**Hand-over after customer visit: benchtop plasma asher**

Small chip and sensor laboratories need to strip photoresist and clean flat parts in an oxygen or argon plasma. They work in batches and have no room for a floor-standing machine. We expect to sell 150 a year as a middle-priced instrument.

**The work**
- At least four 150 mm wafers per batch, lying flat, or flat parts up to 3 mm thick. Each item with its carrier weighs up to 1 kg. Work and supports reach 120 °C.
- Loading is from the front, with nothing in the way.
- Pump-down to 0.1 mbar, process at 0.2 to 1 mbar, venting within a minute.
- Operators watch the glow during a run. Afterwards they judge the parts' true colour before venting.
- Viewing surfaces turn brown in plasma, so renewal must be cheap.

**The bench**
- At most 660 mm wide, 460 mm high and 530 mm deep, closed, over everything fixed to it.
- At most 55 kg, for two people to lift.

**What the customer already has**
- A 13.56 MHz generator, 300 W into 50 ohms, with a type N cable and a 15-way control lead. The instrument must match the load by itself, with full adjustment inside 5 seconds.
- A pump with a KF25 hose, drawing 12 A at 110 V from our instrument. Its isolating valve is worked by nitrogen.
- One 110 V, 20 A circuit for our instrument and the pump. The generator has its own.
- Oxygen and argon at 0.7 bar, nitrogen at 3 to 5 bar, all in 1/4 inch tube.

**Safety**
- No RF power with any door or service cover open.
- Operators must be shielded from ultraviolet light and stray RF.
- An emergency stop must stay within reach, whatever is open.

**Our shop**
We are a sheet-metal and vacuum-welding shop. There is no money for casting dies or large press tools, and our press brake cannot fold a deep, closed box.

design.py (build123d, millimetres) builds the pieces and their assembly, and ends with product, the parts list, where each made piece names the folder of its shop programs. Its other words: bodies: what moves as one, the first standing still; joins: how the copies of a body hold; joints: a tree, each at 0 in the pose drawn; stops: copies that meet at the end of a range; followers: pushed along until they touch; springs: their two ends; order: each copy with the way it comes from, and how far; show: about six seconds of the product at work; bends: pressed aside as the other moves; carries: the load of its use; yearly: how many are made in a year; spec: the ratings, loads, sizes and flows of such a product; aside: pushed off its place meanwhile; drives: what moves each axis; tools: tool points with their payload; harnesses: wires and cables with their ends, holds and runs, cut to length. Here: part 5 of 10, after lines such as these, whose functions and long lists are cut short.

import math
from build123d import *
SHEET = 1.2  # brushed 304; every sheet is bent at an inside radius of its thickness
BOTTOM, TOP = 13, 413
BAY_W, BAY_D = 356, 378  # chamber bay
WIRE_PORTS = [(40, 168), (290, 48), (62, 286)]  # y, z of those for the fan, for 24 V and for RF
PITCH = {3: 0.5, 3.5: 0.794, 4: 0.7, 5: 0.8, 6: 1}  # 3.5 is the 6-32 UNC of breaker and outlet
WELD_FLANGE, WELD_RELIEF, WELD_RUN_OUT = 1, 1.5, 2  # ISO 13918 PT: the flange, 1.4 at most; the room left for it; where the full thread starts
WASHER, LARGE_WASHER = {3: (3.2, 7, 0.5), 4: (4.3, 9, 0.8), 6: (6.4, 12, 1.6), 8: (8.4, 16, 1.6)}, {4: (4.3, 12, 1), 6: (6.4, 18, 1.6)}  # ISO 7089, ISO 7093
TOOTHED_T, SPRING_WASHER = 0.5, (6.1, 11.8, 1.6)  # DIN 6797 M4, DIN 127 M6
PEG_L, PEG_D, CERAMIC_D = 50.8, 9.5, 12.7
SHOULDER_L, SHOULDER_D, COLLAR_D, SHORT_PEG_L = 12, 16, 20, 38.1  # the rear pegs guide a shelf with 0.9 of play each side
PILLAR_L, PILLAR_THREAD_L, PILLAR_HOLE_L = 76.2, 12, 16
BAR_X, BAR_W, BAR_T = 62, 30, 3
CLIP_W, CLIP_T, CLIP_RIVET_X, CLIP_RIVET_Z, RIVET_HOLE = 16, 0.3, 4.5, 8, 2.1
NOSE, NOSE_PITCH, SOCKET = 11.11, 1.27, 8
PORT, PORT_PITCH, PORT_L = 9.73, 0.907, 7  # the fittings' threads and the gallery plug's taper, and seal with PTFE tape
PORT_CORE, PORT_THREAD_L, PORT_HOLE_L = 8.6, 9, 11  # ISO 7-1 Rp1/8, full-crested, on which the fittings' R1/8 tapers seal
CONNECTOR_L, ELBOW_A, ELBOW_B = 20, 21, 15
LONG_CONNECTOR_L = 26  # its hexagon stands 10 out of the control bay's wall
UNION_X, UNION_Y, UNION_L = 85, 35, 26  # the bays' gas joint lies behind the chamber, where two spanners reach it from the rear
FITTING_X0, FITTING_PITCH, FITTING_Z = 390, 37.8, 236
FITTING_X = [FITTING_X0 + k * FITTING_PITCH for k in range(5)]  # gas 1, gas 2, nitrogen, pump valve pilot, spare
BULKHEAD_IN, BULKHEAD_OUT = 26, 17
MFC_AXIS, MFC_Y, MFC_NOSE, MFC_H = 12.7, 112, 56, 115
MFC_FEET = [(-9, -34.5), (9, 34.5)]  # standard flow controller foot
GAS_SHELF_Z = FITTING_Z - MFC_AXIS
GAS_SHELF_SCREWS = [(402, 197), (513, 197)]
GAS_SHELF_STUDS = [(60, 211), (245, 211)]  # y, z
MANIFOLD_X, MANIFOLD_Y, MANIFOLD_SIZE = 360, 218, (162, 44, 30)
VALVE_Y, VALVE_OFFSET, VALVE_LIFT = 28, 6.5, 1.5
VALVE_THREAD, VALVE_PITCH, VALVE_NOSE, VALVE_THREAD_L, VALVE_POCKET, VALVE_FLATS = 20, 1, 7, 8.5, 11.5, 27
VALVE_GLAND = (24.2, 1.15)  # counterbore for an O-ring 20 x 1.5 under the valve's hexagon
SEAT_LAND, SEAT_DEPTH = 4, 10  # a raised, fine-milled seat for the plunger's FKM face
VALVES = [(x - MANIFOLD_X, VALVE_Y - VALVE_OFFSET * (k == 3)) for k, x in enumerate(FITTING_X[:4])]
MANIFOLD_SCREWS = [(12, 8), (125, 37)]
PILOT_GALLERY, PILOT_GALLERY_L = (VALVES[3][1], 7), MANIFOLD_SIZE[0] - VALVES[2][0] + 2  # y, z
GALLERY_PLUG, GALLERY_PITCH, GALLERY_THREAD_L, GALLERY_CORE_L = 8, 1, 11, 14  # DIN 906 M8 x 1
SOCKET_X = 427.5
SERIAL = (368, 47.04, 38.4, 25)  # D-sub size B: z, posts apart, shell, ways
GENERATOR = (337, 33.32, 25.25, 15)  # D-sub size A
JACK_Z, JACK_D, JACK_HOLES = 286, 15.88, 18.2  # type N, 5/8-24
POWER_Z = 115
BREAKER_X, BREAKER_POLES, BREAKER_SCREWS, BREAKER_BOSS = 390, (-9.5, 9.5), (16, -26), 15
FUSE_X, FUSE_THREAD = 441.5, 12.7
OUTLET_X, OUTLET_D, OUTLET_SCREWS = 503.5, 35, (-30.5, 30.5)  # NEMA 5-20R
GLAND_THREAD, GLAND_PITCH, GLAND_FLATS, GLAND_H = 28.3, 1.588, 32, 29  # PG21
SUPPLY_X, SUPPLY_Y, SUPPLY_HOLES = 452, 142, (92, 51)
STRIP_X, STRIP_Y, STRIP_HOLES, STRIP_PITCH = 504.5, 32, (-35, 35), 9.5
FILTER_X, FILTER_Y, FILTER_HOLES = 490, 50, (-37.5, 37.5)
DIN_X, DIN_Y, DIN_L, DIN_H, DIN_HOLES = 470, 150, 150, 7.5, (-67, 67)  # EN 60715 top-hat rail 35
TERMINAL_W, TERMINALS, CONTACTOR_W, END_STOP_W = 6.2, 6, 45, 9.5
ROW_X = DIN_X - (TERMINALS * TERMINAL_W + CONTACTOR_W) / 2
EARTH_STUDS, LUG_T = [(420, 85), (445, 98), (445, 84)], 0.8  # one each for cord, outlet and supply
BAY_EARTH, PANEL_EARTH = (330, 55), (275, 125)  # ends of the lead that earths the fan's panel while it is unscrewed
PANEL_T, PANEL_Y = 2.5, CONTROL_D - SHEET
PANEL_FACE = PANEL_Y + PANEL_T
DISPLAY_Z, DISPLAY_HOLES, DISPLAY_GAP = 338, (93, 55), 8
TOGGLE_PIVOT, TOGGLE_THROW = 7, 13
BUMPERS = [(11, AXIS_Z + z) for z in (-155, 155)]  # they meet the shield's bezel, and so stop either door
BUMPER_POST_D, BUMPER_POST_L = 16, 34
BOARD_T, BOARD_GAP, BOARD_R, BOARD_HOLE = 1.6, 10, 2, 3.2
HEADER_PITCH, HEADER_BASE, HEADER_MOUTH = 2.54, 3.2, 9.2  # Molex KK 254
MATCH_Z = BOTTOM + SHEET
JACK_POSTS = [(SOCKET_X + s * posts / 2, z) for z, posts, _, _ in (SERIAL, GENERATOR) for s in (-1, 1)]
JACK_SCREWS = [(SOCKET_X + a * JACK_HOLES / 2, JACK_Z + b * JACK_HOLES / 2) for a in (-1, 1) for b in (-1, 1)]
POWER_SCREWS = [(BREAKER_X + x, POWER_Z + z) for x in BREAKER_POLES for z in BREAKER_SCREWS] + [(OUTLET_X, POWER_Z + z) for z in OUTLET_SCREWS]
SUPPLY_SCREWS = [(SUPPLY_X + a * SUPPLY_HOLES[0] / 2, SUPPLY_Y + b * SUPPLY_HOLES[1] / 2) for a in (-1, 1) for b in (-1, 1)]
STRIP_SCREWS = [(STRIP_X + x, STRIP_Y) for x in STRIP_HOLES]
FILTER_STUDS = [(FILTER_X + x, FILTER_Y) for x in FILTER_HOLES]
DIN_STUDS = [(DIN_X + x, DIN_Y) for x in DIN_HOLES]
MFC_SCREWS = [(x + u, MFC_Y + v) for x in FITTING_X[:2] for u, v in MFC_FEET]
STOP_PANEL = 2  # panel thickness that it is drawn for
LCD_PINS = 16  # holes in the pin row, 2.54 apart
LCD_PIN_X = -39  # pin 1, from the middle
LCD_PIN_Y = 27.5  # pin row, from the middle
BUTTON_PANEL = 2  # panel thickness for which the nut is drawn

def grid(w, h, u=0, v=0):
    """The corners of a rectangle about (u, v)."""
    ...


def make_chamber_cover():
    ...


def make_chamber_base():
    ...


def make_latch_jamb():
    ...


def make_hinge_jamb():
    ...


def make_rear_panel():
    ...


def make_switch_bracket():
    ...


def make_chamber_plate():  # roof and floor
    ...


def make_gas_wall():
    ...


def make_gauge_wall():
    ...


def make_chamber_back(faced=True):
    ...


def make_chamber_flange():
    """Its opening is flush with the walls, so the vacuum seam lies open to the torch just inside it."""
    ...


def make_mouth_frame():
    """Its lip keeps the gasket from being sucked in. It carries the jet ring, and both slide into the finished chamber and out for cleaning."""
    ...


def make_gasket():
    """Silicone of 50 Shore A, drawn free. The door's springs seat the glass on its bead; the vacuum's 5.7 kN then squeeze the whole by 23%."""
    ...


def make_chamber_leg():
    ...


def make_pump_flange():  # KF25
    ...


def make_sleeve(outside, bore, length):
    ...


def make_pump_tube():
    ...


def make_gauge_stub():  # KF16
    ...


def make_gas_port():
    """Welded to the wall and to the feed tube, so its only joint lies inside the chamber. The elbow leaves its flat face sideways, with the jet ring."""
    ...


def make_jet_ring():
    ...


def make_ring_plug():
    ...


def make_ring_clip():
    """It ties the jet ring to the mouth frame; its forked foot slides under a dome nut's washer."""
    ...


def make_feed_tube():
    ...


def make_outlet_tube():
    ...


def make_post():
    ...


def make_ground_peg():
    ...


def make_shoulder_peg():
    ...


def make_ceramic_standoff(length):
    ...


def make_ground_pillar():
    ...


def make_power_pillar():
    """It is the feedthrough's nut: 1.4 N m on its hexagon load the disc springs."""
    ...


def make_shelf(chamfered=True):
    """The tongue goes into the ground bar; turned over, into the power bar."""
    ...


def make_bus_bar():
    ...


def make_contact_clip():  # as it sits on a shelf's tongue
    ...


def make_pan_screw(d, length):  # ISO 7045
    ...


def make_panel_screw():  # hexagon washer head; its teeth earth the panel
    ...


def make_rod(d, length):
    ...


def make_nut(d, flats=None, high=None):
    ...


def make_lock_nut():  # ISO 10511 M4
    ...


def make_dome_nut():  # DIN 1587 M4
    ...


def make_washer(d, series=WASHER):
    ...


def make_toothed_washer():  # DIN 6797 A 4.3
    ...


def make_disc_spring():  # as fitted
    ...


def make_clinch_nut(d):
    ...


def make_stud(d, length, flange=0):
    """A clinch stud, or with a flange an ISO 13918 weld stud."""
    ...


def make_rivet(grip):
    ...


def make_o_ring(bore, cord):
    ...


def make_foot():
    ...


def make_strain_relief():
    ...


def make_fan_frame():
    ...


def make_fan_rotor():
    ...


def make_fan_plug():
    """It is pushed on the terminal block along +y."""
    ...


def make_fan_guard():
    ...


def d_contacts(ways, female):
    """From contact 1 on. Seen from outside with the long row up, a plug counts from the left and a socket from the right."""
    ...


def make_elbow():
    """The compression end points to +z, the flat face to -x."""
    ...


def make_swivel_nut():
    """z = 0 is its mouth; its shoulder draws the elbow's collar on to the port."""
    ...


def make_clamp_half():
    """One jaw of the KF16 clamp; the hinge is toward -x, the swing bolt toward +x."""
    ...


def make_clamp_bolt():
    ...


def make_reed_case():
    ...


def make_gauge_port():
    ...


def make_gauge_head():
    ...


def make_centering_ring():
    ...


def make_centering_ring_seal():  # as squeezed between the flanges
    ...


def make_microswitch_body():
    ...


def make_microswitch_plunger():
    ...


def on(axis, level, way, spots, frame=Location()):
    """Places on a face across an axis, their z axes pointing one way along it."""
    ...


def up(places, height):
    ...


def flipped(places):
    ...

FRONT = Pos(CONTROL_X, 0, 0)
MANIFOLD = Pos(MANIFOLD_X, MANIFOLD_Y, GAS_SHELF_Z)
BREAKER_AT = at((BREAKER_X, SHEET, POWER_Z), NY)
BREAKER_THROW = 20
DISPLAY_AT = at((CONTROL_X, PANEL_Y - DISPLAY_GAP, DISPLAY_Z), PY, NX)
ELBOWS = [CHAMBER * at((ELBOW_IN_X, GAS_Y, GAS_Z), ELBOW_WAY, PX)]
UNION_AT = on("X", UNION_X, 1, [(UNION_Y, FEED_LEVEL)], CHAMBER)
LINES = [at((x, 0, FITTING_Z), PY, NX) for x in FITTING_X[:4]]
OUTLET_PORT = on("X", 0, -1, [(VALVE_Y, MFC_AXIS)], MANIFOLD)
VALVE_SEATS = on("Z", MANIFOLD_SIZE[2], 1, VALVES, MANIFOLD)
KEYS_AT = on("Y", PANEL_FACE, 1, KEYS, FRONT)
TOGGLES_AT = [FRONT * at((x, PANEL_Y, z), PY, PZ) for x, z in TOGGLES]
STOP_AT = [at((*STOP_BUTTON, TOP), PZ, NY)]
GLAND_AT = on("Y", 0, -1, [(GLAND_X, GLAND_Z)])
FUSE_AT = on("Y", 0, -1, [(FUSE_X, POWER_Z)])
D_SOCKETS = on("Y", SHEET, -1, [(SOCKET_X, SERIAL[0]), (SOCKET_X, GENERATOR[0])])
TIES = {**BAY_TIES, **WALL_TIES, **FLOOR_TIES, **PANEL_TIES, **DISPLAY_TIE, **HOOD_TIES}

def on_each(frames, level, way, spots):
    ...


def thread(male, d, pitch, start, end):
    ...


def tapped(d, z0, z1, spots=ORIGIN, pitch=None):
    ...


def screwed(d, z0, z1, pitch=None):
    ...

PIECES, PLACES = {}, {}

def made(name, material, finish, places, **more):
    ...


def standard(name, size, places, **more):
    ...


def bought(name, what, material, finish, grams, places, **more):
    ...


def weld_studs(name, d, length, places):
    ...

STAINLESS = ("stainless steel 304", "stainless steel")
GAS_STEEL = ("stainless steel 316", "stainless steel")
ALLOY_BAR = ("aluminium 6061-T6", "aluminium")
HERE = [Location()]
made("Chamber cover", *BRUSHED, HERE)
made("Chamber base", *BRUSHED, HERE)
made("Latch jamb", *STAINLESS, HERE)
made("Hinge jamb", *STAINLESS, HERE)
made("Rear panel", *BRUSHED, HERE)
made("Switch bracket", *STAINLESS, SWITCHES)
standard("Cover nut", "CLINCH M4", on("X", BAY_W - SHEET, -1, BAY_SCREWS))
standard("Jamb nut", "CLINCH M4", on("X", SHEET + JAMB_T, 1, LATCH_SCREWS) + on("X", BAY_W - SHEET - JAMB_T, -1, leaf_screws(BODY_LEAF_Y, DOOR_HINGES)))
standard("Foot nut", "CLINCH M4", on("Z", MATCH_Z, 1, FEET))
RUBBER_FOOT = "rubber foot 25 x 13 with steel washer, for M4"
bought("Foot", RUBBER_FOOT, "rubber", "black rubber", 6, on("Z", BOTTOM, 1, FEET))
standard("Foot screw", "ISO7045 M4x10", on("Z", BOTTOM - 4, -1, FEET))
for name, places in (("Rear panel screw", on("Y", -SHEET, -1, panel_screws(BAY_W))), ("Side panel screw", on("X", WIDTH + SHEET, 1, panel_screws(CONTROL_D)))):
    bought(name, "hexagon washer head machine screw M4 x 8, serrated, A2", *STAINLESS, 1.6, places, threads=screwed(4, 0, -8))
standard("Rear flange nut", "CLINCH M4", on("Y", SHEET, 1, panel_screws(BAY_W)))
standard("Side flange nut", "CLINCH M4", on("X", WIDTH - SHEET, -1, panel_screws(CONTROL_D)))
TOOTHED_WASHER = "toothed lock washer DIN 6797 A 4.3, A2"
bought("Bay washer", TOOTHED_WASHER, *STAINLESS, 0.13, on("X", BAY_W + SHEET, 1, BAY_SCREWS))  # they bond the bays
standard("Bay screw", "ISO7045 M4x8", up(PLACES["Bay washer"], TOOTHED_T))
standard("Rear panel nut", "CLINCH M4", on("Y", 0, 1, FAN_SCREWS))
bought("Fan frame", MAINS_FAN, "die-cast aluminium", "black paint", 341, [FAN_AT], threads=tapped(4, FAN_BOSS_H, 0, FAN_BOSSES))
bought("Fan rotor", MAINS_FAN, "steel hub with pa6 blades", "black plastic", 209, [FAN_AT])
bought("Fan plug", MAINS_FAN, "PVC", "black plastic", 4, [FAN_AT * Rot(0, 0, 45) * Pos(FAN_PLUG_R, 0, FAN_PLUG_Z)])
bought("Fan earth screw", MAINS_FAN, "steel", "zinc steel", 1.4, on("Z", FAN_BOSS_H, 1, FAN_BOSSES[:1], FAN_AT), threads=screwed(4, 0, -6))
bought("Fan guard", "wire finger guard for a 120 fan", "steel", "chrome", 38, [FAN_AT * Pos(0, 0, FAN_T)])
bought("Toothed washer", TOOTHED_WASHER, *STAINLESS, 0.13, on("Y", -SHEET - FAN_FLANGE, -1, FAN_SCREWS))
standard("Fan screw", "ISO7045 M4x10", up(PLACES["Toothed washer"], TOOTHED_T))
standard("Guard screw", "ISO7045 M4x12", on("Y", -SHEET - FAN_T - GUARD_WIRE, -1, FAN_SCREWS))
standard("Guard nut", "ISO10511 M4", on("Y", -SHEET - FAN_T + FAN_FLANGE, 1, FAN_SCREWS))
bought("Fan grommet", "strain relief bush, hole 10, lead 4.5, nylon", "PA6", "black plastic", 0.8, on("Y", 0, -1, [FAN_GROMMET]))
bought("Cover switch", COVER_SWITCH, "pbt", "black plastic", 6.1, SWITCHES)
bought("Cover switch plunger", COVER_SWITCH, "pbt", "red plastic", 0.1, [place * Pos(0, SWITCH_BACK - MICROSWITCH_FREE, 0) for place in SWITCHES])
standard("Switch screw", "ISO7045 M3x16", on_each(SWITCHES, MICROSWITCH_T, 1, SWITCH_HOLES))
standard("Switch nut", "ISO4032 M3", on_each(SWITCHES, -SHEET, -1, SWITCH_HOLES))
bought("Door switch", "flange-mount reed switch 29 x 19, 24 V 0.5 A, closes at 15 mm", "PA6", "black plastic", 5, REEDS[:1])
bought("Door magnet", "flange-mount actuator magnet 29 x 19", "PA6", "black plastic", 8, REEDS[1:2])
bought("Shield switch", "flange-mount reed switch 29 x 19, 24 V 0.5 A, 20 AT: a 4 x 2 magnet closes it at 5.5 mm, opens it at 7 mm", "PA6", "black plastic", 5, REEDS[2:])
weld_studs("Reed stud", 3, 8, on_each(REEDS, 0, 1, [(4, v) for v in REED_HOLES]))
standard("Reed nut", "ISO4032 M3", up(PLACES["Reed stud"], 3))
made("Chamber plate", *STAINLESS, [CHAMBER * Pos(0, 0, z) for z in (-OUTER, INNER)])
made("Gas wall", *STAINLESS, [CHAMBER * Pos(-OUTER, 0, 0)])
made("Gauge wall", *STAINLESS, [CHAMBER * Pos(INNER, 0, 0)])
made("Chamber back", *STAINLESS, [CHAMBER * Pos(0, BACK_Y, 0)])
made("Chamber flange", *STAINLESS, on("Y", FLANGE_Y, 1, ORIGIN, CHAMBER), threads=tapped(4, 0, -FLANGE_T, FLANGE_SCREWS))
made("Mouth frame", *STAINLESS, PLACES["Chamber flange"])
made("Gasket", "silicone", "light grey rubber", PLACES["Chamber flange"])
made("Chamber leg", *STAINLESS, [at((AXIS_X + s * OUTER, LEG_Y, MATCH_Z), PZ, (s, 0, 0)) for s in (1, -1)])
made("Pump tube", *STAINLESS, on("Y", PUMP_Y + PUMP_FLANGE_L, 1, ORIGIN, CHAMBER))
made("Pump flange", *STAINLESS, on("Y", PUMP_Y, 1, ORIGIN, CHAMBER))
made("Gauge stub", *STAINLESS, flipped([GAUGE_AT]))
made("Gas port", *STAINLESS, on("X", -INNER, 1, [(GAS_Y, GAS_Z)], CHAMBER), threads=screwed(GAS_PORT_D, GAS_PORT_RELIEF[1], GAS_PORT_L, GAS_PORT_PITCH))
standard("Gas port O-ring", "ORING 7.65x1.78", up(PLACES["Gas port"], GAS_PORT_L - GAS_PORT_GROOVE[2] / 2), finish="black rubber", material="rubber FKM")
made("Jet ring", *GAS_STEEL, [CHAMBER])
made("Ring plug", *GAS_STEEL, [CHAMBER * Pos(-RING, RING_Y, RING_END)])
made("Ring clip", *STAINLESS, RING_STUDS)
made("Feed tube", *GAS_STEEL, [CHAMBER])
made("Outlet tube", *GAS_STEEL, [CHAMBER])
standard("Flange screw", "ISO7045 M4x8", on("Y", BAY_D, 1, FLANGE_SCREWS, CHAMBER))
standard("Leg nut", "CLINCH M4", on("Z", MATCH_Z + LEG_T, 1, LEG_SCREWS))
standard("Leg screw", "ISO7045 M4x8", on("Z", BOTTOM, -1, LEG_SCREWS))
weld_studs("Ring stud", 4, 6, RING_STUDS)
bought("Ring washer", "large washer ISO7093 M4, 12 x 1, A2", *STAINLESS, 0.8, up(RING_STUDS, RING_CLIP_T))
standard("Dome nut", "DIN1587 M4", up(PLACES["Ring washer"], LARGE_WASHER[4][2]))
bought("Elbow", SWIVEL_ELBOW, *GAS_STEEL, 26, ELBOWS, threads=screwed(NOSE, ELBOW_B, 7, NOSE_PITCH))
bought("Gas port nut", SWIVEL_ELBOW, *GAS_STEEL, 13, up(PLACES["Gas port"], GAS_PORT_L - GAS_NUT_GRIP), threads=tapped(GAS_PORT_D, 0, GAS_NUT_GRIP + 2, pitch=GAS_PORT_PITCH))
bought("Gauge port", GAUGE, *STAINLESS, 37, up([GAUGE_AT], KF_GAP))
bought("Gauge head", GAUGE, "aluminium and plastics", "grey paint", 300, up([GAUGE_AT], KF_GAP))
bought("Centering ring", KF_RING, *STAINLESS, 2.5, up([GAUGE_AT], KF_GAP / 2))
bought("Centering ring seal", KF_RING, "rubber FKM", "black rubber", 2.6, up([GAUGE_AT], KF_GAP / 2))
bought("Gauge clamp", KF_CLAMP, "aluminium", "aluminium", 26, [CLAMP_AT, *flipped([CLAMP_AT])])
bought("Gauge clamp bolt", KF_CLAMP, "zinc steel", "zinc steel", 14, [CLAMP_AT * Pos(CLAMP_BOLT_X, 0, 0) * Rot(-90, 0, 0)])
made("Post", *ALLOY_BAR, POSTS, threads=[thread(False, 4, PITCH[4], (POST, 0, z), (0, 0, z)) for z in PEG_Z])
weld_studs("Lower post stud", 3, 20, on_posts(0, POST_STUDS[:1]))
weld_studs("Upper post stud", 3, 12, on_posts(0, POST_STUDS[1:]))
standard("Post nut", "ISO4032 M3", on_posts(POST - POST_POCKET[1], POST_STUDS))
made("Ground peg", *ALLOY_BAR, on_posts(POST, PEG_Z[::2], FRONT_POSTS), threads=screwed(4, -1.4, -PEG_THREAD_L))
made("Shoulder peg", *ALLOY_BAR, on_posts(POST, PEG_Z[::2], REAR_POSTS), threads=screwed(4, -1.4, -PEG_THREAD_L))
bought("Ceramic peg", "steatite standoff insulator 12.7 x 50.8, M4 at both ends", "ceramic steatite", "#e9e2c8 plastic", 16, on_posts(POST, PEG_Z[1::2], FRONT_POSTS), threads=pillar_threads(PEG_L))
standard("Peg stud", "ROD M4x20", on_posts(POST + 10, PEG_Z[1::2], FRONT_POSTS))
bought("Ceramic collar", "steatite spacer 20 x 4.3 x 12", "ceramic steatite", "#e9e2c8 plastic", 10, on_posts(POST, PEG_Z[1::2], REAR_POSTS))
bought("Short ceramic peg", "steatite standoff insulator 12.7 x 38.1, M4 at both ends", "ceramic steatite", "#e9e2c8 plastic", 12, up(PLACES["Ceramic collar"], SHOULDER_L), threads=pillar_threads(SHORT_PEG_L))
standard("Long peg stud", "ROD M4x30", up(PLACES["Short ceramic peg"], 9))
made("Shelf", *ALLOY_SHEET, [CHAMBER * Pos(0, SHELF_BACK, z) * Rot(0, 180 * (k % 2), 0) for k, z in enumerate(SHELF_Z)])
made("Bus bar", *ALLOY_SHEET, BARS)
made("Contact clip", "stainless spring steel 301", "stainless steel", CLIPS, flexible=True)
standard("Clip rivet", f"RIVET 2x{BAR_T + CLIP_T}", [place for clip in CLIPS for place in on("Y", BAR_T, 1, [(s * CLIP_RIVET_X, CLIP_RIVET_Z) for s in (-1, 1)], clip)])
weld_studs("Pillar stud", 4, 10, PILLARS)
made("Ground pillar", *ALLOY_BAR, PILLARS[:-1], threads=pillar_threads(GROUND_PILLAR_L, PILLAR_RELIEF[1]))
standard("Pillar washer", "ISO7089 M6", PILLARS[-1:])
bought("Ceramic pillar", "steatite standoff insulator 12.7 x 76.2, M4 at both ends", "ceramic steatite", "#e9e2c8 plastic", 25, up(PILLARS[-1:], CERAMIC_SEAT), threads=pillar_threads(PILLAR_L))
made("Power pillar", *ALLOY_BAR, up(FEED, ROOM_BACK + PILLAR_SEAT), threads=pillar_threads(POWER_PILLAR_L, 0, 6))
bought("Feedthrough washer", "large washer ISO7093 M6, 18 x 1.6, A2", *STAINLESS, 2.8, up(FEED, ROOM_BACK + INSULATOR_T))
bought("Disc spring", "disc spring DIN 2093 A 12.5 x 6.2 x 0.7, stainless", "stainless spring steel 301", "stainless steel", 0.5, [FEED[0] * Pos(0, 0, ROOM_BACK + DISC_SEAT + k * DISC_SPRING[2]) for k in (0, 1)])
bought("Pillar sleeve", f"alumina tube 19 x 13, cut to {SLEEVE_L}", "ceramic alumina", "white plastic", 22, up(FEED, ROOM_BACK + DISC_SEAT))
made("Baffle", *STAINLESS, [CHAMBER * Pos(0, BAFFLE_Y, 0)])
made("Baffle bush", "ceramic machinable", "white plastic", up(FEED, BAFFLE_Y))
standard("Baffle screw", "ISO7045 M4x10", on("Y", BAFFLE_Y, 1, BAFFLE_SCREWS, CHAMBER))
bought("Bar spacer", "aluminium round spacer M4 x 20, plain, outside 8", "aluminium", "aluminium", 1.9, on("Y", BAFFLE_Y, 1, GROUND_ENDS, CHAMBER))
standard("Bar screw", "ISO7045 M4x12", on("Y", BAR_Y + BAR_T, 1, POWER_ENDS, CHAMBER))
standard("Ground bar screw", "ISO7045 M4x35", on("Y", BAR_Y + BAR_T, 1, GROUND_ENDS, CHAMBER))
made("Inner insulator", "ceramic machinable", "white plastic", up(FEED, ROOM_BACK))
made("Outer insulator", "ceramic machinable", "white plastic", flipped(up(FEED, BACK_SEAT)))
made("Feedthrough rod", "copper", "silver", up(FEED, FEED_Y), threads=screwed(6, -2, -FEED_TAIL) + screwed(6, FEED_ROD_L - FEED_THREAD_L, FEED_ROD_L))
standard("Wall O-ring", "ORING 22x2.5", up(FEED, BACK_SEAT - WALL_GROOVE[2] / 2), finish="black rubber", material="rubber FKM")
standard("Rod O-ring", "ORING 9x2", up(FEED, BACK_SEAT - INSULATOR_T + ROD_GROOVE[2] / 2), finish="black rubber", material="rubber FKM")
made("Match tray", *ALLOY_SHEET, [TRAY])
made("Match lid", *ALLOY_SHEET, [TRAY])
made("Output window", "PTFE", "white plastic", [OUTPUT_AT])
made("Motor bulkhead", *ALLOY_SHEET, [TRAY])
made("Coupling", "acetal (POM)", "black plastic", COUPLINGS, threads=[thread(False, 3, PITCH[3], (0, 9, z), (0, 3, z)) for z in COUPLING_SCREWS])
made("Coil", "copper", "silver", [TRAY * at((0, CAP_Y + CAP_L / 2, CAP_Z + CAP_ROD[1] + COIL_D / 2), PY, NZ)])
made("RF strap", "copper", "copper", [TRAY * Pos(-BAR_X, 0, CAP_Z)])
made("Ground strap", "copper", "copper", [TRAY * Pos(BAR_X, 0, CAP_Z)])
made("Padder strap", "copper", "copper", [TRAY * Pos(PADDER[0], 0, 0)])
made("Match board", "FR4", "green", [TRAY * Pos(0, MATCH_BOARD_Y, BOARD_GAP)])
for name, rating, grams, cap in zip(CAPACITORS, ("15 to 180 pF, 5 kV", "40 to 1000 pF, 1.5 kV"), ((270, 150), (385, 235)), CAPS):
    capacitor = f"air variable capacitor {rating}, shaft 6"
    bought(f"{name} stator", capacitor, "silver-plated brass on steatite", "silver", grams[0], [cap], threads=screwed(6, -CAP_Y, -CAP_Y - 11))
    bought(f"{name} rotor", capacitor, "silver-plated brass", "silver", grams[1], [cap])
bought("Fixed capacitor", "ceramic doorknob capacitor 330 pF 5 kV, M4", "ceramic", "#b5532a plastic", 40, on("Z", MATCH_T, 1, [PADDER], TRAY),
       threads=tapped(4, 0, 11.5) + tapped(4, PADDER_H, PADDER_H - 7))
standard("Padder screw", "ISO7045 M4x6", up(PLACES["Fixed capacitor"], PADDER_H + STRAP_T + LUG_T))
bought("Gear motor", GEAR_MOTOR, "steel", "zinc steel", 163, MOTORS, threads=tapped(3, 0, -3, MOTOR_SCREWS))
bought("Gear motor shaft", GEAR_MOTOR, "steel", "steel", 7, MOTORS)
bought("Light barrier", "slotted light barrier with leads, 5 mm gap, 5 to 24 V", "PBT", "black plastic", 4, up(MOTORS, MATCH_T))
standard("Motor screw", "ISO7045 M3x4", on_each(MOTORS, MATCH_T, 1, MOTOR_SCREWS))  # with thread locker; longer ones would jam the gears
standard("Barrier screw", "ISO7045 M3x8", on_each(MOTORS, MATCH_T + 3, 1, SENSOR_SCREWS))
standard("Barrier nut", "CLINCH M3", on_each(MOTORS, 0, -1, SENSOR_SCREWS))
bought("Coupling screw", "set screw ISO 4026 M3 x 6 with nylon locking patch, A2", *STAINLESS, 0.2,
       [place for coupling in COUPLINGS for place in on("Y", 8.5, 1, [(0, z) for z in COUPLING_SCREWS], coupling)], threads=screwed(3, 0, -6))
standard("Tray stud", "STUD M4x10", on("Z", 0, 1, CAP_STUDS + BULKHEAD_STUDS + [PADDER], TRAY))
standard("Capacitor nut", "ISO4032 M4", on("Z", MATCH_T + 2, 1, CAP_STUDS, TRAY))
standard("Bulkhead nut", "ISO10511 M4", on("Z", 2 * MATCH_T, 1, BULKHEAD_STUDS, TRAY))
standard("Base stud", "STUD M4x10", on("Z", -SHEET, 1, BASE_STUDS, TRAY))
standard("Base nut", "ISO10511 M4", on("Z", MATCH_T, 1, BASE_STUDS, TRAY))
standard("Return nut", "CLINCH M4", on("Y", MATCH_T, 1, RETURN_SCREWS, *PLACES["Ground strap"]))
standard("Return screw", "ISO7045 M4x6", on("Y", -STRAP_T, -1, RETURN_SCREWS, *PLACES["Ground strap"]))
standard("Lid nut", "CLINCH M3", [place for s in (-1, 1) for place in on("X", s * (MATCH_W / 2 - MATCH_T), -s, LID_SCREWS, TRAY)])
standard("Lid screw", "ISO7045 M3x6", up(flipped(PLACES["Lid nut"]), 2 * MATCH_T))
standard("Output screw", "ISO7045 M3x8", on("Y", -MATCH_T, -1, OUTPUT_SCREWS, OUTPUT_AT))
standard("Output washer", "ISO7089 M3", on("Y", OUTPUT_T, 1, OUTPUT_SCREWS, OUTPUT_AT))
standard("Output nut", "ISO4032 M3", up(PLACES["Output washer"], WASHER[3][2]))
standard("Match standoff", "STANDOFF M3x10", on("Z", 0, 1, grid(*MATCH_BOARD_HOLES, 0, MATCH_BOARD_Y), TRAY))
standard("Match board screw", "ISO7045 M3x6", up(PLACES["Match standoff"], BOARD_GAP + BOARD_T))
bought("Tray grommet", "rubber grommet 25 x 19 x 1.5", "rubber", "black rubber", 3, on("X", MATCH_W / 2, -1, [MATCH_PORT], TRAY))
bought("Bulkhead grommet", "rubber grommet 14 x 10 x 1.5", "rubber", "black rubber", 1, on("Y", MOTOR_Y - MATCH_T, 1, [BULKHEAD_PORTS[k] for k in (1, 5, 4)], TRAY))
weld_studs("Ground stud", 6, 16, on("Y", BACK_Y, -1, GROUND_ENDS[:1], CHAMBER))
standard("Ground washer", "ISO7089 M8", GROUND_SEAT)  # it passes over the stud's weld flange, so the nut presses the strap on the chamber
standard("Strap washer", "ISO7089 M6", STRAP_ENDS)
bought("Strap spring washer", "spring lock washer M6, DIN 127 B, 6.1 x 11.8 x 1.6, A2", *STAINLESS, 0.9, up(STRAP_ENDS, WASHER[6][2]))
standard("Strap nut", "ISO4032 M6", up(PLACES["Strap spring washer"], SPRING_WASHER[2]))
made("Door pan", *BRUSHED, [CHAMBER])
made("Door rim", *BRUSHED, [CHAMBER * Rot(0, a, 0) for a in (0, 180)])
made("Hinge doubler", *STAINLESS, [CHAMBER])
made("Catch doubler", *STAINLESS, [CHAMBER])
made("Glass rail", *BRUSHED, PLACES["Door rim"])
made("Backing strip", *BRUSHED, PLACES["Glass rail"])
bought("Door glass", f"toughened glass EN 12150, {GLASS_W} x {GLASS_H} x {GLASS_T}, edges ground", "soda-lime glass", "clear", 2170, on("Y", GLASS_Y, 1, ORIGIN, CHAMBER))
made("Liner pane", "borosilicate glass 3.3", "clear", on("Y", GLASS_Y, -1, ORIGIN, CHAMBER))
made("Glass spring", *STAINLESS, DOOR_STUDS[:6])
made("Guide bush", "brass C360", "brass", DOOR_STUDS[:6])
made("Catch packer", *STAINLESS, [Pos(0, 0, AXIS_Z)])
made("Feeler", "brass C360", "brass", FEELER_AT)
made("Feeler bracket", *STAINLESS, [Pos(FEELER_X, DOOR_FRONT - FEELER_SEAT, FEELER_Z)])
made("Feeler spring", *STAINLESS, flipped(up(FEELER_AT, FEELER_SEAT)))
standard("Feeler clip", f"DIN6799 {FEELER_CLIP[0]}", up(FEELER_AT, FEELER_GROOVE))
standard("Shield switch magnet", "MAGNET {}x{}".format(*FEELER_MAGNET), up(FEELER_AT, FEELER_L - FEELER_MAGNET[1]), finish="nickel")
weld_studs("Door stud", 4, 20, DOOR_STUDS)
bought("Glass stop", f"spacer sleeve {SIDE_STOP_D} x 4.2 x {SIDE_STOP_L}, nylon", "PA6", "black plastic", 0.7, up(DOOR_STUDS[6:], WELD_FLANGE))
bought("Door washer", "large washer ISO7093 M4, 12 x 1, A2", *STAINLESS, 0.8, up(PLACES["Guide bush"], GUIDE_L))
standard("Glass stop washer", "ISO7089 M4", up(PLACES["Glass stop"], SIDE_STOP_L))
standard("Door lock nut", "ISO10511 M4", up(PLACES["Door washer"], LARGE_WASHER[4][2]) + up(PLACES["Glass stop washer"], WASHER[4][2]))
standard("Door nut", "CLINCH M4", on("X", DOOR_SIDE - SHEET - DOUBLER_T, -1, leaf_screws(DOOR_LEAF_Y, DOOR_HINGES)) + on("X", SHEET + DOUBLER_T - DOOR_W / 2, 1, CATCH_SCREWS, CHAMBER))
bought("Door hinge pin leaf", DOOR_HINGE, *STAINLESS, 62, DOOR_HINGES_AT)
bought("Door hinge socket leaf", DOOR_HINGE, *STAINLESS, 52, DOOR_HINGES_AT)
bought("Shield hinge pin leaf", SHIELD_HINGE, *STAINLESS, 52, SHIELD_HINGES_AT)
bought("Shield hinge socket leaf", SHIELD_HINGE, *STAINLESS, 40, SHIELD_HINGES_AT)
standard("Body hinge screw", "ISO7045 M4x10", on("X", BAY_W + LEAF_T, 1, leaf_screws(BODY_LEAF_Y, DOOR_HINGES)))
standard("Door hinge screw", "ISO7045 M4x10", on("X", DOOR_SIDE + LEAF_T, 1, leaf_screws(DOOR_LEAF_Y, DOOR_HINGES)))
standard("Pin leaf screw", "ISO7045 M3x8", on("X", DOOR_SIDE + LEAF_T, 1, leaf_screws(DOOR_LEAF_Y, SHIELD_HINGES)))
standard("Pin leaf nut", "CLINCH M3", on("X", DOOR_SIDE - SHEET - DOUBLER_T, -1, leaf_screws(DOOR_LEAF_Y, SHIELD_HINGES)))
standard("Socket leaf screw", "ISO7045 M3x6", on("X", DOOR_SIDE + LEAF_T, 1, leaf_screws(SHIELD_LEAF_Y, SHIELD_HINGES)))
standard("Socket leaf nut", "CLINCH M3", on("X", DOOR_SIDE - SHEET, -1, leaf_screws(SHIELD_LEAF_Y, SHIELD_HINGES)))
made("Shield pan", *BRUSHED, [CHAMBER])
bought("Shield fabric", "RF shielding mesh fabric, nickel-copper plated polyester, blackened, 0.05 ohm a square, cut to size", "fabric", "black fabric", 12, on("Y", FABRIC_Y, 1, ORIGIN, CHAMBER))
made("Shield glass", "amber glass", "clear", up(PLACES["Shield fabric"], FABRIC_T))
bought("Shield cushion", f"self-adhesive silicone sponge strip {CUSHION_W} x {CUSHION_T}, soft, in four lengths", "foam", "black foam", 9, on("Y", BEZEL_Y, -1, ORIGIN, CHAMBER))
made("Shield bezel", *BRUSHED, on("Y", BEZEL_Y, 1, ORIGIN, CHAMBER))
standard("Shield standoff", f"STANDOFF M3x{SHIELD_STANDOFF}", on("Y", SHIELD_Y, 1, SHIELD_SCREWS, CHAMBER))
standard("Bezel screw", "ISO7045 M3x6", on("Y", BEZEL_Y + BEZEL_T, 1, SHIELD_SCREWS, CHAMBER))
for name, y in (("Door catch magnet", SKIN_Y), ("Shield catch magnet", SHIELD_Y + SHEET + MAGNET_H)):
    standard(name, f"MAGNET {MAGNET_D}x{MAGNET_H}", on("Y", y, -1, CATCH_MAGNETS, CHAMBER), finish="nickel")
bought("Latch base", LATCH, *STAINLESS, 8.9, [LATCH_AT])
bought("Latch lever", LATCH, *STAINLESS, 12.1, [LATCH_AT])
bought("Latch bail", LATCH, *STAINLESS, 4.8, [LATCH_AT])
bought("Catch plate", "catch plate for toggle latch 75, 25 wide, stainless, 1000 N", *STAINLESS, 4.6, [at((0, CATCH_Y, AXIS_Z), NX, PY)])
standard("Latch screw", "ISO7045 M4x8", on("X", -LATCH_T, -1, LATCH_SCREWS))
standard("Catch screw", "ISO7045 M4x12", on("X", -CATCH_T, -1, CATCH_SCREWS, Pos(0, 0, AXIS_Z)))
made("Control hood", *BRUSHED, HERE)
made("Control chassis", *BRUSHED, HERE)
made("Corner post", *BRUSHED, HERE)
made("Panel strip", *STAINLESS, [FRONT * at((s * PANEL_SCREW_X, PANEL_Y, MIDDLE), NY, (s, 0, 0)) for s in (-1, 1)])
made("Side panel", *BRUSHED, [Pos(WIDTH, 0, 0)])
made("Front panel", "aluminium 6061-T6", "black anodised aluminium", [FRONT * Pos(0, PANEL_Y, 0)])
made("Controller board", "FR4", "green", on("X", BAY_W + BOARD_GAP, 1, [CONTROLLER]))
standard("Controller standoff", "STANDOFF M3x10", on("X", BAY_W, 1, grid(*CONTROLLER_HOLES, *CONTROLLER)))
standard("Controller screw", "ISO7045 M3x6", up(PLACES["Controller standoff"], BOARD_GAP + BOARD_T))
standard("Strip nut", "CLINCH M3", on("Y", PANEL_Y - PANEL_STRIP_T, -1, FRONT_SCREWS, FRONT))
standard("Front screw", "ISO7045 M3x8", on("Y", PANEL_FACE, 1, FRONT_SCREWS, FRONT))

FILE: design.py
standard("Floor stud", "STUD M4x8", on("Z", BOTTOM, 1, FILTER_STUDS + DIN_STUDS))
standard("Floor nut", "ISO4032 M4", up(PLACES["Floor stud"], SHEET + 1))
standard("Earth stud", "STUD M4x8", on("Z", BOTTOM, 1, EARTH_STUDS + [BAY_EARTH]))
weld_studs("Panel earth stud", 4, 8, on("Y", 0, 1, [PANEL_EARTH]))
bought("Earth washer", TOOTHED_WASHER, *STAINLESS, 0.13, up(PLACES["Earth stud"], SHEET + LUG_T) + up(PLACES["Panel earth stud"], WELD_FLANGE + LUG_T))
standard("Earth nut", "ISO4032 M4", up(PLACES["Earth washer"], TOOTHED_T))
bought("Wall grommet", "rubber grommet 25 x 19 x 1.2", "rubber", "black rubber", 3, on("X", BAY_W, 1, WIRE_PORTS))
bought("Tie mount", "self-adhesive cable tie mount 19 x 19, nylon", "PA6", "white plastic", 0.9, list(TIES.values()))
SERIAL_SOCKET, GENERATOR_PLUG = "D-sub 25 socket, solder cups", "D-sub 15 plug, solder cups"
bought("Serial socket", SERIAL_SOCKET, "steel", "nickel", 8, D_SOCKETS[:1], threads=tapped(3, 0, -4, [(s * SERIAL[1] / 2, 0) for s in (-1, 1)]))
bought("Serial insert", SERIAL_SOCKET, "PBT", "black plastic", 5, D_SOCKETS[:1])
bought("Generator plug", GENERATOR_PLUG, "steel", "nickel", 6, D_SOCKETS[1:], threads=tapped(3, 0, -4, [(s * GENERATOR[1] / 2, 0) for s in (-1, 1)]))
bought("Generator insert", GENERATOR_PLUG, "PBT", "black plastic", 3, D_SOCKETS[1:])
bought("Generator pin", GENERATOR_PLUG, "brass", "gold", 0.03, on_each(D_SOCKETS[1:], 0.5, 1, d_contacts(GENERATOR[3], False)))
bought("Jack post", "D-sub jack post, hexagon 4.8, M3 shank", "brass", "nickel", 0.8, on("Y", 0, -1, JACK_POSTS), threads=screwed(3, 0, -5))
bought("RF jack", "N jack 50 ohm, four-hole flange tapped M3, for coaxial cable", "brass", "nickel", 36, on("Y", SHEET, -1, [(SOCKET_X, JACK_Z)]),
       threads=tapped(3, 0, -3, grid(JACK_HOLES, JACK_HOLES)) + screwed(JACK_D, 17, 6, 1.058))
standard("Jack screw", "ISO7045 M3x6", on("Y", 0, -1, JACK_SCREWS))
BREAKER, FUSE_HOLDER = "two-pole magnetic circuit breaker 20 A 250 V, guarded toggles", "panel fuse holder 6.3 x 32 with slow fuse 2 A 250 V"
bought("Breaker", BREAKER, "bakelite", "black plastic", 125, [BREAKER_AT], threads=tapped(3.5, 0, -6, [(x, z) for x in BREAKER_POLES for z in BREAKER_SCREWS]))
bought("Breaker handle", BREAKER, "PA6", "white plastic", 3, [BREAKER_AT * Pos(0, 0, -5) * Rot(-BREAKER_THROW, 0, 0)])
bought("Fuse holder", FUSE_HOLDER, "bakelite", "black plastic", 10, FUSE_AT, threads=screwed(FUSE_THREAD, 0, -12, 1) + tapped(10, 10, 3, pitch=1))
bought("Fuse cap", FUSE_HOLDER, "bakelite", "black plastic", 4, FUSE_AT, threads=screwed(10, 10, 4, 1))
bought("Fuse holder nut", "panel nut 12.7 x 1", "steel", "zinc steel", 2, on("Y", SHEET, 1, [(FUSE_X, POWER_Z)]), threads=tapped(FUSE_THREAD, 0, 3, pitch=1))
bought("Pump outlet", "single receptacle NEMA 5-20R, 20 A 125 V", "PA6", "#3a1216 plastic", 55, on("Y", SHEET, -1, [(OUTLET_X, POWER_Z)]), threads=tapped(3.5, 0, -2.5, [(0, z) for z in OUTLET_SCREWS]))
bought("Power screw", "pan head screw 6-32 UNC x 1/4 inch, cross recess, A2", *STAINLESS, 0.9, on("Y", 0, -1, POWER_SCREWS), threads=screwed(3.5, 0, -6.35))
GLAND = "cord grip PG21 for an 11 mm cord, nylon"
bought("Gland body", GLAND, "PA6", "black plastic", 14, GLAND_AT, threads=screwed(GLAND_THREAD, 0, -9, GLAND_PITCH) + screwed(GLAND_THREAD, 7, 18, GLAND_PITCH))
bought("Gland seal", GLAND, "rubber", "#d8d0b0 rubber", 4, GLAND_AT)
bought("Gland dome nut", GLAND, "PA6", "black plastic", 9, GLAND_AT, threads=tapped(GLAND_THREAD, 7.5, 18.5, pitch=GLAND_PITCH))
bought("Gland locknut", "locknut PG21, nylon", "PA6", "black plastic", 3, flipped(up(GLAND_AT, -SHEET)), threads=tapped(GLAND_THREAD, 0, 6, pitch=GLAND_PITCH))
SUPPLY, FILTER = "enclosed power supply 24 V 100 W, 85 to 264 V in, 129 x 97 x 30", "mains filter 20 A 250 V, tabs 6.3"
bought("Power supply", SUPPLY, "aluminium", "aluminium", 325, on("Z", TOP - SHEET, -1, [(SUPPLY_X, SUPPLY_Y)]), threads=tapped(3, 0, 6, grid(*SUPPLY_HOLES)))
bought("Supply terminals", SUPPLY, "PBT", "black plastic", 15, PLACES["Power supply"])
standard("Supply screw", "ISO7045 M3x6", on("Z", TOP, 1, SUPPLY_SCREWS))
bought("Terminal strip", "barrier terminal strip, 6 poles, 20 A 300 V", "bakelite", "black plastic", 38, on("Z", TOP - SHEET, -1, [(STRIP_X, STRIP_Y)]))
standard("Terminal strip screw", "ISO7045 M3x12", on("Z", TOP, 1, STRIP_SCREWS))
standard("Terminal strip nut", "ISO4032 M3", on("Z", TOP - SHEET - 7, -1, STRIP_SCREWS))
bought("Line filter", FILTER, "steel", "zinc steel", 232, on("Z", MATCH_Z, 1, [(FILTER_X, FILTER_Y)]))
bought("Filter terminals", FILTER, "PBT", "black plastic", 4, [PLACES["Line filter"][0] * Rot(0, 0, a) for a in (180, 0)])
bought("DIN rail", "top-hat rail 35 x 7.5, 150 long", "steel", "zinc steel", 50, on("Z", MATCH_Z, 1, [(DIN_X, DIN_Y)]))
bought("Contactor", "motor contactor for top-hat rail, four screw poles 25 A, 24 V DC coil 5 W", "PA6-GF30 V0", "light grey plastic", 254, on("Z", MATCH_Z + DIN_H, 1, [(ROW_X + TERMINALS * TERMINAL_W + CONTACTOR_W / 2, DIN_Y)]))
bought("Rail terminal", "feed-through screw terminal for top-hat rail, 10 AWG, 30 A 600 V", "PA6-GF30 V0", "light grey plastic", 8.7, on("Z", MATCH_Z + DIN_H, 1, [(ROW_X + (k + 0.5) * TERMINAL_W, DIN_Y) for k in range(TERMINALS)]))
bought("End stop", "screw end clamp for top-hat rail", "PA6", "grey plastic", 12, on("Z", MATCH_Z + DIN_H, 1, [(DIN_X + s * (DIN_X - ROW_X + END_STOP_W / 2), DIN_Y) for s in (-1, 1)]))
DISPLAY = "character LCD module 2004, 20 x 4, 98 x 60, 5 V, red backlight"
bought("Display board", DISPLAY, "glass-filled epoxy board", "green", 18.8, [DISPLAY_AT])
bought("Display bezel", DISPLAY, "mild steel", "black", 14.8, [DISPLAY_AT])
bought("Display screen", DISPLAY, "glass and acrylic light guide", "red, lit", 33.6, [DISPLAY_AT])
bought("Display header", "pin header KK 254, 16 ways, straight", "PA6", "white plastic", 1.6,
       flipped([DISPLAY_AT * Pos(LCD_PIN_X + (LCD_PINS - 1) * HEADER_PITCH / 2, LCD_PIN_Y, -BOARD_T)]))
bought("Display spacer", "hexagon standoff M2.5 x 8, tapped through", "brass", "nickel", 0.8, on("Y", PANEL_Y, -1, grid(*DISPLAY_HOLES, 0, DISPLAY_Z), FRONT), threads=tapped(2.5, 0, DISPLAY_GAP, pitch=0.45))
standard("Display front screw", "ISO7045 M2.5x6", up(flipped(PLACES["Display spacer"]), PANEL_T))
standard("Display rear screw", "ISO7045 M2.5x5", up(PLACES["Display spacer"], DISPLAY_GAP + BOARD_T))
KEY, TOGGLE = "panel push button 16 mm, momentary, flush, 3 A", "miniature lever switch, bush M6 x 0.75, centre off, one pole, 3 A 250 V"
bought("Key body", KEY, *STAINLESS, 13.7, KEYS_AT, threads=screwed(16, 0, -15, 1))
bought("Key button", KEY, *STAINLESS, 2.3, KEYS_AT)
bought("Key nut", KEY, "nickel brass", "nickel", 2.4, up(KEYS_AT, BUTTON_PANEL - PANEL_T), threads=tapped(16, -2, -5, pitch=1))
bought("Toggle body", TOGGLE, "brass and thermoset plastic", "nickel", 3.5, TOGGLES_AT, threads=screwed(6, 0.5, 9, 0.75))
bought("Toggle lever", TOGGLE, "brass", "chrome", 0.8, up(TOGGLES_AT, TOGGLE_PIVOT))
standard("Toggle nut", "ISO4035 M6x0.75", up(TOGGLES_AT, PANEL_T))
STOP = "emergency stop button 22 mm, 40 mm head, twist release, 2 NC"

bought("Stop button body", STOP, "pa6", "black plastic", 14, STOP_AT, threads=screwed(22, -13, -0.5, 1.5))
bought("Stop button head", STOP, "pa6", "red plastic", 14, STOP_AT)
bought("Stop button nut", STOP, "pa6", "grey plastic", 4, up(STOP_AT, STOP_PANEL - SHEET), threads=tapped(22, -8, -2, pitch=1.5))
bought("Stop button contacts", STOP, "pa6", "grey plastic", 28, STOP_AT)
bought("Bumper post", f"round standoff {BUMPER_POST_D} x {BUMPER_POST_L}, tapped M4, aluminium", "aluminium", "black anodised aluminium", 16, on("Y", PANEL_FACE, 1, BUMPERS, FRONT), threads=tapped(4, 0, BUMPER_POST_L))
bought("Door bumper", RUBBER_FOOT, "rubber", "black rubber", 6, flipped(up(PLACES["Bumper post"], BUMPER_POST_L)))
standard("Bumper screw", "ISO7045 M4x12", flipped(up(PLACES["Bumper post"], -PANEL_T)) + up(PLACES["Bumper post"], BUMPER_POST_L + 4))

# Gas train
made("Gas shelf", *STAINLESS, HERE)
made("Manifold", *ALLOY_BAR, [MANIFOLD], threads=[
    *tapped(VALVE_THREAD, MANIFOLD_SIZE[2] - VALVE_GLAND[1], MANIFOLD_SIZE[2] - VALVE_THREAD_L, VALVES, VALVE_PITCH),
    *[thread(False, PORT, PORT_PITCH, (x, 0, MFC_AXIS), (x, PORT_THREAD_L, MFC_AXIS)) for x, _ in VALVES],
    thread(False, PORT, PORT_PITCH, (0, VALVE_Y, MFC_AXIS), (PORT_THREAD_L, VALVE_Y, MFC_AXIS)),
    thread(False, GALLERY_PLUG, GALLERY_PITCH, (MANIFOLD_SIZE[0], *PILOT_GALLERY), (MANIFOLD_SIZE[0] - GALLERY_THREAD_L, *PILOT_GALLERY))])
made("Short tube", *GAS_STEEL, up(LINES[:2], BULKHEAD_IN - SOCKET) + up(LINES[:2], MFC_Y + MFC_NOSE - SOCKET))
made("Long tube", *GAS_STEEL, up(LINES[2:], BULKHEAD_IN - SOCKET))
bought("Gallery plug", "taper screw plug DIN906 M8x1, stainless, hexagon socket 4", *GAS_STEEL, 2.5, on("X", MANIFOLD_SIZE[0], 1, [PILOT_GALLERY], MANIFOLD), threads=screwed(GALLERY_PLUG, 0, -8, GALLERY_PITCH))
bought("Bulkhead union", "bulkhead union, 1/4 compression, 316", *GAS_STEEL, 30, flipped(LINES), threads=screwed(NOSE, 0, -BULKHEAD_IN, NOSE_PITCH))
bought("Union locknut", "bulkhead locknut 7/16-20, 316", *GAS_STEEL, 4, up(LINES, SHEET), threads=tapped(NOSE, 0, 4, pitch=NOSE_PITCH))
bought("Blanking plug", "snap-in hole plug 11.5, nickel-plated steel", "spring steel", "nickel", 2, on("Y", 0, -1, [(FITTING_X[4], FITTING_Z)]))
bought("Connector", "male connector, 1/4 compression x 1/8 pipe, 316", *GAS_STEEL, 16, flipped(up(LINES, MANIFOLD_Y)),
       threads=screwed(NOSE, CONNECTOR_L, 9, NOSE_PITCH) + screwed(PORT, 0, -PORT_L, PORT_PITCH))
bought("Long connector", "long male connector, 1/4 compression x 1/8 pipe, 316", *GAS_STEEL, 22, OUTLET_PORT,
       threads=screwed(NOSE, LONG_CONNECTOR_L, 15, NOSE_PITCH) + screwed(PORT, 0, -PORT_L, PORT_PITCH))
bought("Bay union", "straight union, 1/4 compression, 316", *GAS_STEEL, 18, UNION_AT, threads=[end for s in (-1, 1) for end in screwed(NOSE, s * UNION_L / 2, s * 4, NOSE_PITCH)])
TUBE_ENDS = [  # each compression nut, and the tube that its ferrules are swaged on
    *zip(up(ELBOWS, ELBOW_B) + up(flipped(UNION_AT), UNION_L / 2) + up(OUTLET_PORT, LONG_CONNECTOR_L), ("Jet ring-1", "Feed tube-1", "Outlet tube-1")),
    *zip(up(LINES, BULKHEAD_IN), ("Short tube-1", "Short tube-2", "Long tube-1", "Long tube-2")),
    *zip(flipped(up(LINES[:2], MFC_Y - MFC_NOSE)), ("Short tube-1", "Short tube-2")),
    *zip(up(LINES[:2], MFC_Y + MFC_NOSE), ("Short tube-3", "Short tube-4")),
    *zip(flipped(up(LINES, MANIFOLD_Y - CONNECTOR_L)), ("Short tube-3", "Short tube-4", "Long tube-1", "Long tube-2")),
    *zip(up(UNION_AT, UNION_L / 2), ["Outlet tube-1"])]
bought("Tube nut", "compression nut 1/4 with ferrules, 316", *GAS_STEEL, 9, [place for place, _ in TUBE_ENDS], threads=tapped(NOSE, -7, 0, pitch=NOSE_PITCH))
MFC = "mass flow controller 250 sccm, 1/4 compression ends, 24 V 4 W"
bought("Flow controller block", MFC, *GAS_STEEL, 436, up(LINES[:2], MFC_Y), threads=[
    *screwed(NOSE, MFC_NOSE, 47, NOSE_PITCH), *screwed(NOSE, -MFC_NOSE, -47, NOSE_PITCH),
    *[thread(False, 4, PITCH[4], (-u, -MFC_AXIS, v), (-u, 6 - MFC_AXIS, v)) for u, v in MFC_FEET]])
bought("Flow controller case", MFC, "aluminium sheet and electronics", "grey paint", 300, up(LINES[:2], MFC_Y))
for name, ways, seats in (("Gas valve", "2/2", VALVE_SEATS[:3]), ("Pilot valve", "3/2", VALVE_SEATS[3:])):
    valve = f"cartridge solenoid valve {ways}, shut at rest, FKM seals, M20 x 1, 24 V 6 W"
    bought(name, valve, "stainless steel 430", "black paint", 105, seats, threads=screwed(VALVE_THREAD, -VALVE_GLAND[1], -VALVE_NOSE, VALVE_PITCH))
    bought(f"{name} plunger", valve, "stainless steel 430", "stainless steel", 10, up(seats, -SEAT_DEPTH))
standard("Valve O-ring", "ORING 20x1.5", up(VALVE_SEATS, -VALVE_GLAND[1] / 2), finish="black rubber", material="rubber FKM")
standard("Gas shelf stud", "STUD M4x10", on("X", BAY_W, 1, GAS_SHELF_STUDS))
standard("Gas shelf nut", "ISO4032 M4", up(PLACES["Gas shelf stud"], 2 * SHEET))
standard("Gas shelf screw", "ISO7045 M4x6", on("Y", 0, -1, GAS_SHELF_SCREWS))
standard("Gas shelf insert", "CLINCH M4", on("Y", 2 * SHEET, 1, GAS_SHELF_SCREWS))
standard("Manifold nut", "CLINCH M4", on("Z", -SHEET, -1, MANIFOLD_SCREWS, MANIFOLD))
standard("Manifold screw", "ISO7045 M4x35", on("Z", MANIFOLD_SIZE[2], 1, MANIFOLD_SCREWS, MANIFOLD))
standard("Flow controller screw", "ISO7045 M4x6", on("Z", GAS_SHELF_Z - SHEET, -1, MFC_SCREWS))


def placed(name, shape):
    return [place * shape for place in PLACES[name]]


if __name__ == "__main__":
    assembly = Compound(children=[
        *placed("Chamber cover", make_chamber_cover()),  # Chamber cover
        *placed("Chamber base", make_chamber_base()),  # Chamber base
        *placed("Latch jamb", make_latch_jamb()),  # Latch jamb
        *placed("Hinge jamb", make_hinge_jamb()),  # Hinge jamb
        *placed("Rear panel", make_rear_panel()),  # Rear panel
        *placed("Switch bracket", make_switch_bracket()),  # Switch bracket
        *placed("Cover nut", make_clinch_nut(4)),  # Cover nut
        *placed("Jamb nut", make_clinch_nut(4)),  # Jamb nut
        *placed("Foot nut", make_clinch_nut(4)),  # Foot nut
        *placed("Foot", make_foot()),  # Foot
        *placed("Foot screw", make_pan_screw(4, 10)),  # Foot screw
        *placed("Rear panel screw", make_panel_screw()),  # Rear panel screw
        *placed("Side panel screw", make_panel_screw()),  # Side panel screw
        *placed("Bay washer", make_toothed_washer()),  # Bay washer
        *placed("Bay screw", make_pan_screw(4, 8)),  # Bay screw
        *placed("Rear flange nut", make_clinch_nut(4)),  # Rear flange nut
        *placed("Side flange nut", make_clinch_nut(4)),  # Side flange nut
        *placed("Rear panel nut", make_clinch_nut(4)),  # Rear panel nut
        *placed("Fan frame", make_fan_frame()),  # Fan frame
        *placed("Fan rotor", make_fan_rotor()),  # Fan rotor
        *placed("Fan plug", make_fan_plug()),  # Fan plug
        *placed("Fan earth screw", make_pan_screw(4, 6)),  # Fan earth screw
        *placed("Fan guard", make_fan_guard()),  # Fan guard
        *placed("Toothed washer", make_toothed_washer()),  # Toothed washer
        *placed("Fan screw", make_pan_screw(4, 10)),  # Fan screw
        *placed("Guard screw", make_pan_screw(4, 12)),  # Guard screw
        *placed("Guard nut", make_lock_nut()),  # Guard nut
        *placed("Fan grommet", make_strain_relief()),  # Fan grommet
        *placed("Cover switch", make_microswitch_body()),  # Cover switch
        *placed("Cover switch plunger", make_microswitch_plunger()),  # Cover switch plunger
        *placed("Switch screw", make_pan_screw(3, 16)),  # Switch screw
        *placed("Switch nut", make_nut(3)),  # Switch nut
        *placed("Door switch", make_reed_case()),  # Door switch
        *placed("Door magnet", make_reed_case()),  # Door magnet
        *placed("Shield switch", make_reed_case()),  # Shield switch
        *placed("Reed stud", make_stud(3, 8, 4.5)),  # Reed stud
        *placed("Reed nut", make_nut(3)),  # Reed nut
        *placed("Chamber plate", make_chamber_plate()),  # Chamber plate
        *placed("Gas wall", make_gas_wall()),  # Gas wall
        *placed("Gauge wall", make_gauge_wall()),  # Gauge wall
        *placed("Chamber back", make_chamber_back()),  # Chamber back
        *placed("Chamber flange", make_chamber_flange()),  # Chamber flange
        *placed("Mouth frame", make_mouth_frame()),  # Mouth frame
        *placed("Gasket", make_gasket()),  # Gasket
        *placed("Chamber leg", make_chamber_leg()),  # Chamber leg
        *placed("Pump tube", make_pump_tube()),  # Pump tube
        *placed("Pump flange", make_pump_flange()),  # Pump flange
        *placed("Gauge stub", make_gauge_stub()),  # Gauge stub
        *placed("Gas port", make_gas_port()),  # Gas port
        *placed("Gas port nut", make_swivel_nut()),  # Gas port nut
        *placed("Gas port O-ring", make_o_ring(7.65, 1.78)),  # Gas port O-ring
        *placed("Jet ring", make_jet_ring()),  # Jet ring
        *placed("Ring plug", make_ring_plug()),  # Ring plug
        *placed("Ring clip", make_ring_clip()),  # Ring clip
        *placed("Feed tube", make_feed_tube()),  # Feed tube
        *placed("Outlet tube", make_outlet_tube()),  # Outlet tube
        *placed("Flange screw", make_pan_screw(4, 8)),  # Flange screw
        *placed("Leg nut", make_clinch_nut(4)),  # Leg nut
        *placed("Leg screw", make_pan_screw(4, 8)),  # Leg screw
        *placed("Ring stud", make_stud(4, 6, 5.5)),  # Ring stud
        *placed("Ring washer", make_washer(4, LARGE_WASHER)),  # Ring washer
        *placed("Dome nut", make_dome_nut()),  # Dome nut
        *placed("Elbow", make_elbow()),  # Elbow
        *placed("Gauge port", make_gauge_port()),  # Gauge port
        *placed("Gauge head", make_gauge_head()),  # Gauge head
        *placed("Centering ring", make_centering_ring()),  # Centering ring
        *placed("Centering ring seal", make_centering_ring_seal()),  # Centering ring seal
        *placed("Gauge clamp", make_clamp_half()),  # Gauge clamp
        *placed("Gauge clamp bolt", make_clamp_bolt()),  # Gauge clamp bolt
        *placed("Post", make_post()),  # Post
        *placed("Lower post stud", make_stud(3, 20, 4.5)),  # Lower post stud
        *placed("Upper post stud", make_stud(3, 12, 4.5)),  # Upper post stud
        *placed("Post nut", make_nut(3)),  # Post nut
        *placed("Ground peg", make_ground_peg()),  # Ground peg
        *placed("Shoulder peg", make_shoulder_peg()),  # Shoulder peg
        *placed("Ceramic peg", make_ceramic_standoff(PEG_L)),  # Ceramic peg
        *placed("Peg stud", make_rod(4, 20)),  # Peg stud
        *placed("Ceramic collar", make_sleeve(COLLAR_D, 4.3, SHOULDER_L)),  # Ceramic collar
        *placed("Short ceramic peg", make_ceramic_standoff(SHORT_PEG_L)),  # Short ceramic peg
        *placed("Long peg stud", make_rod(4, 30)),  # Long peg stud
        *placed("Shelf", make_shelf()),  # Shelf
        *placed("Bus bar", make_bus_bar()),  # Bus bar
        *placed("Contact clip", make_contact_clip()),  # Contact clip
        *placed("Clip rivet", make_rivet(BAR_T + CLIP_T)),  # Clip rivet
        *placed("Pillar stud", make_stud(4, 10, 5.5)),  # Pillar stud
        *placed("Ground pillar", make_ground_pillar()),  # Ground pillar
        *placed("Pillar washer", make_washer(6)),  # Pillar washer
        *placed("Ceramic pillar", make_ceramic_standoff(PILLAR_L)),  # Ceramic pillar
        *placed("Power pillar", make_power_pillar()),  # Power pillar
        *placed("Feedthrough washer", make_washer(6, LARGE_WASHER)),  # Feedthrough washer
        *placed("Disc spring", make_disc_spring()),  # Disc spring
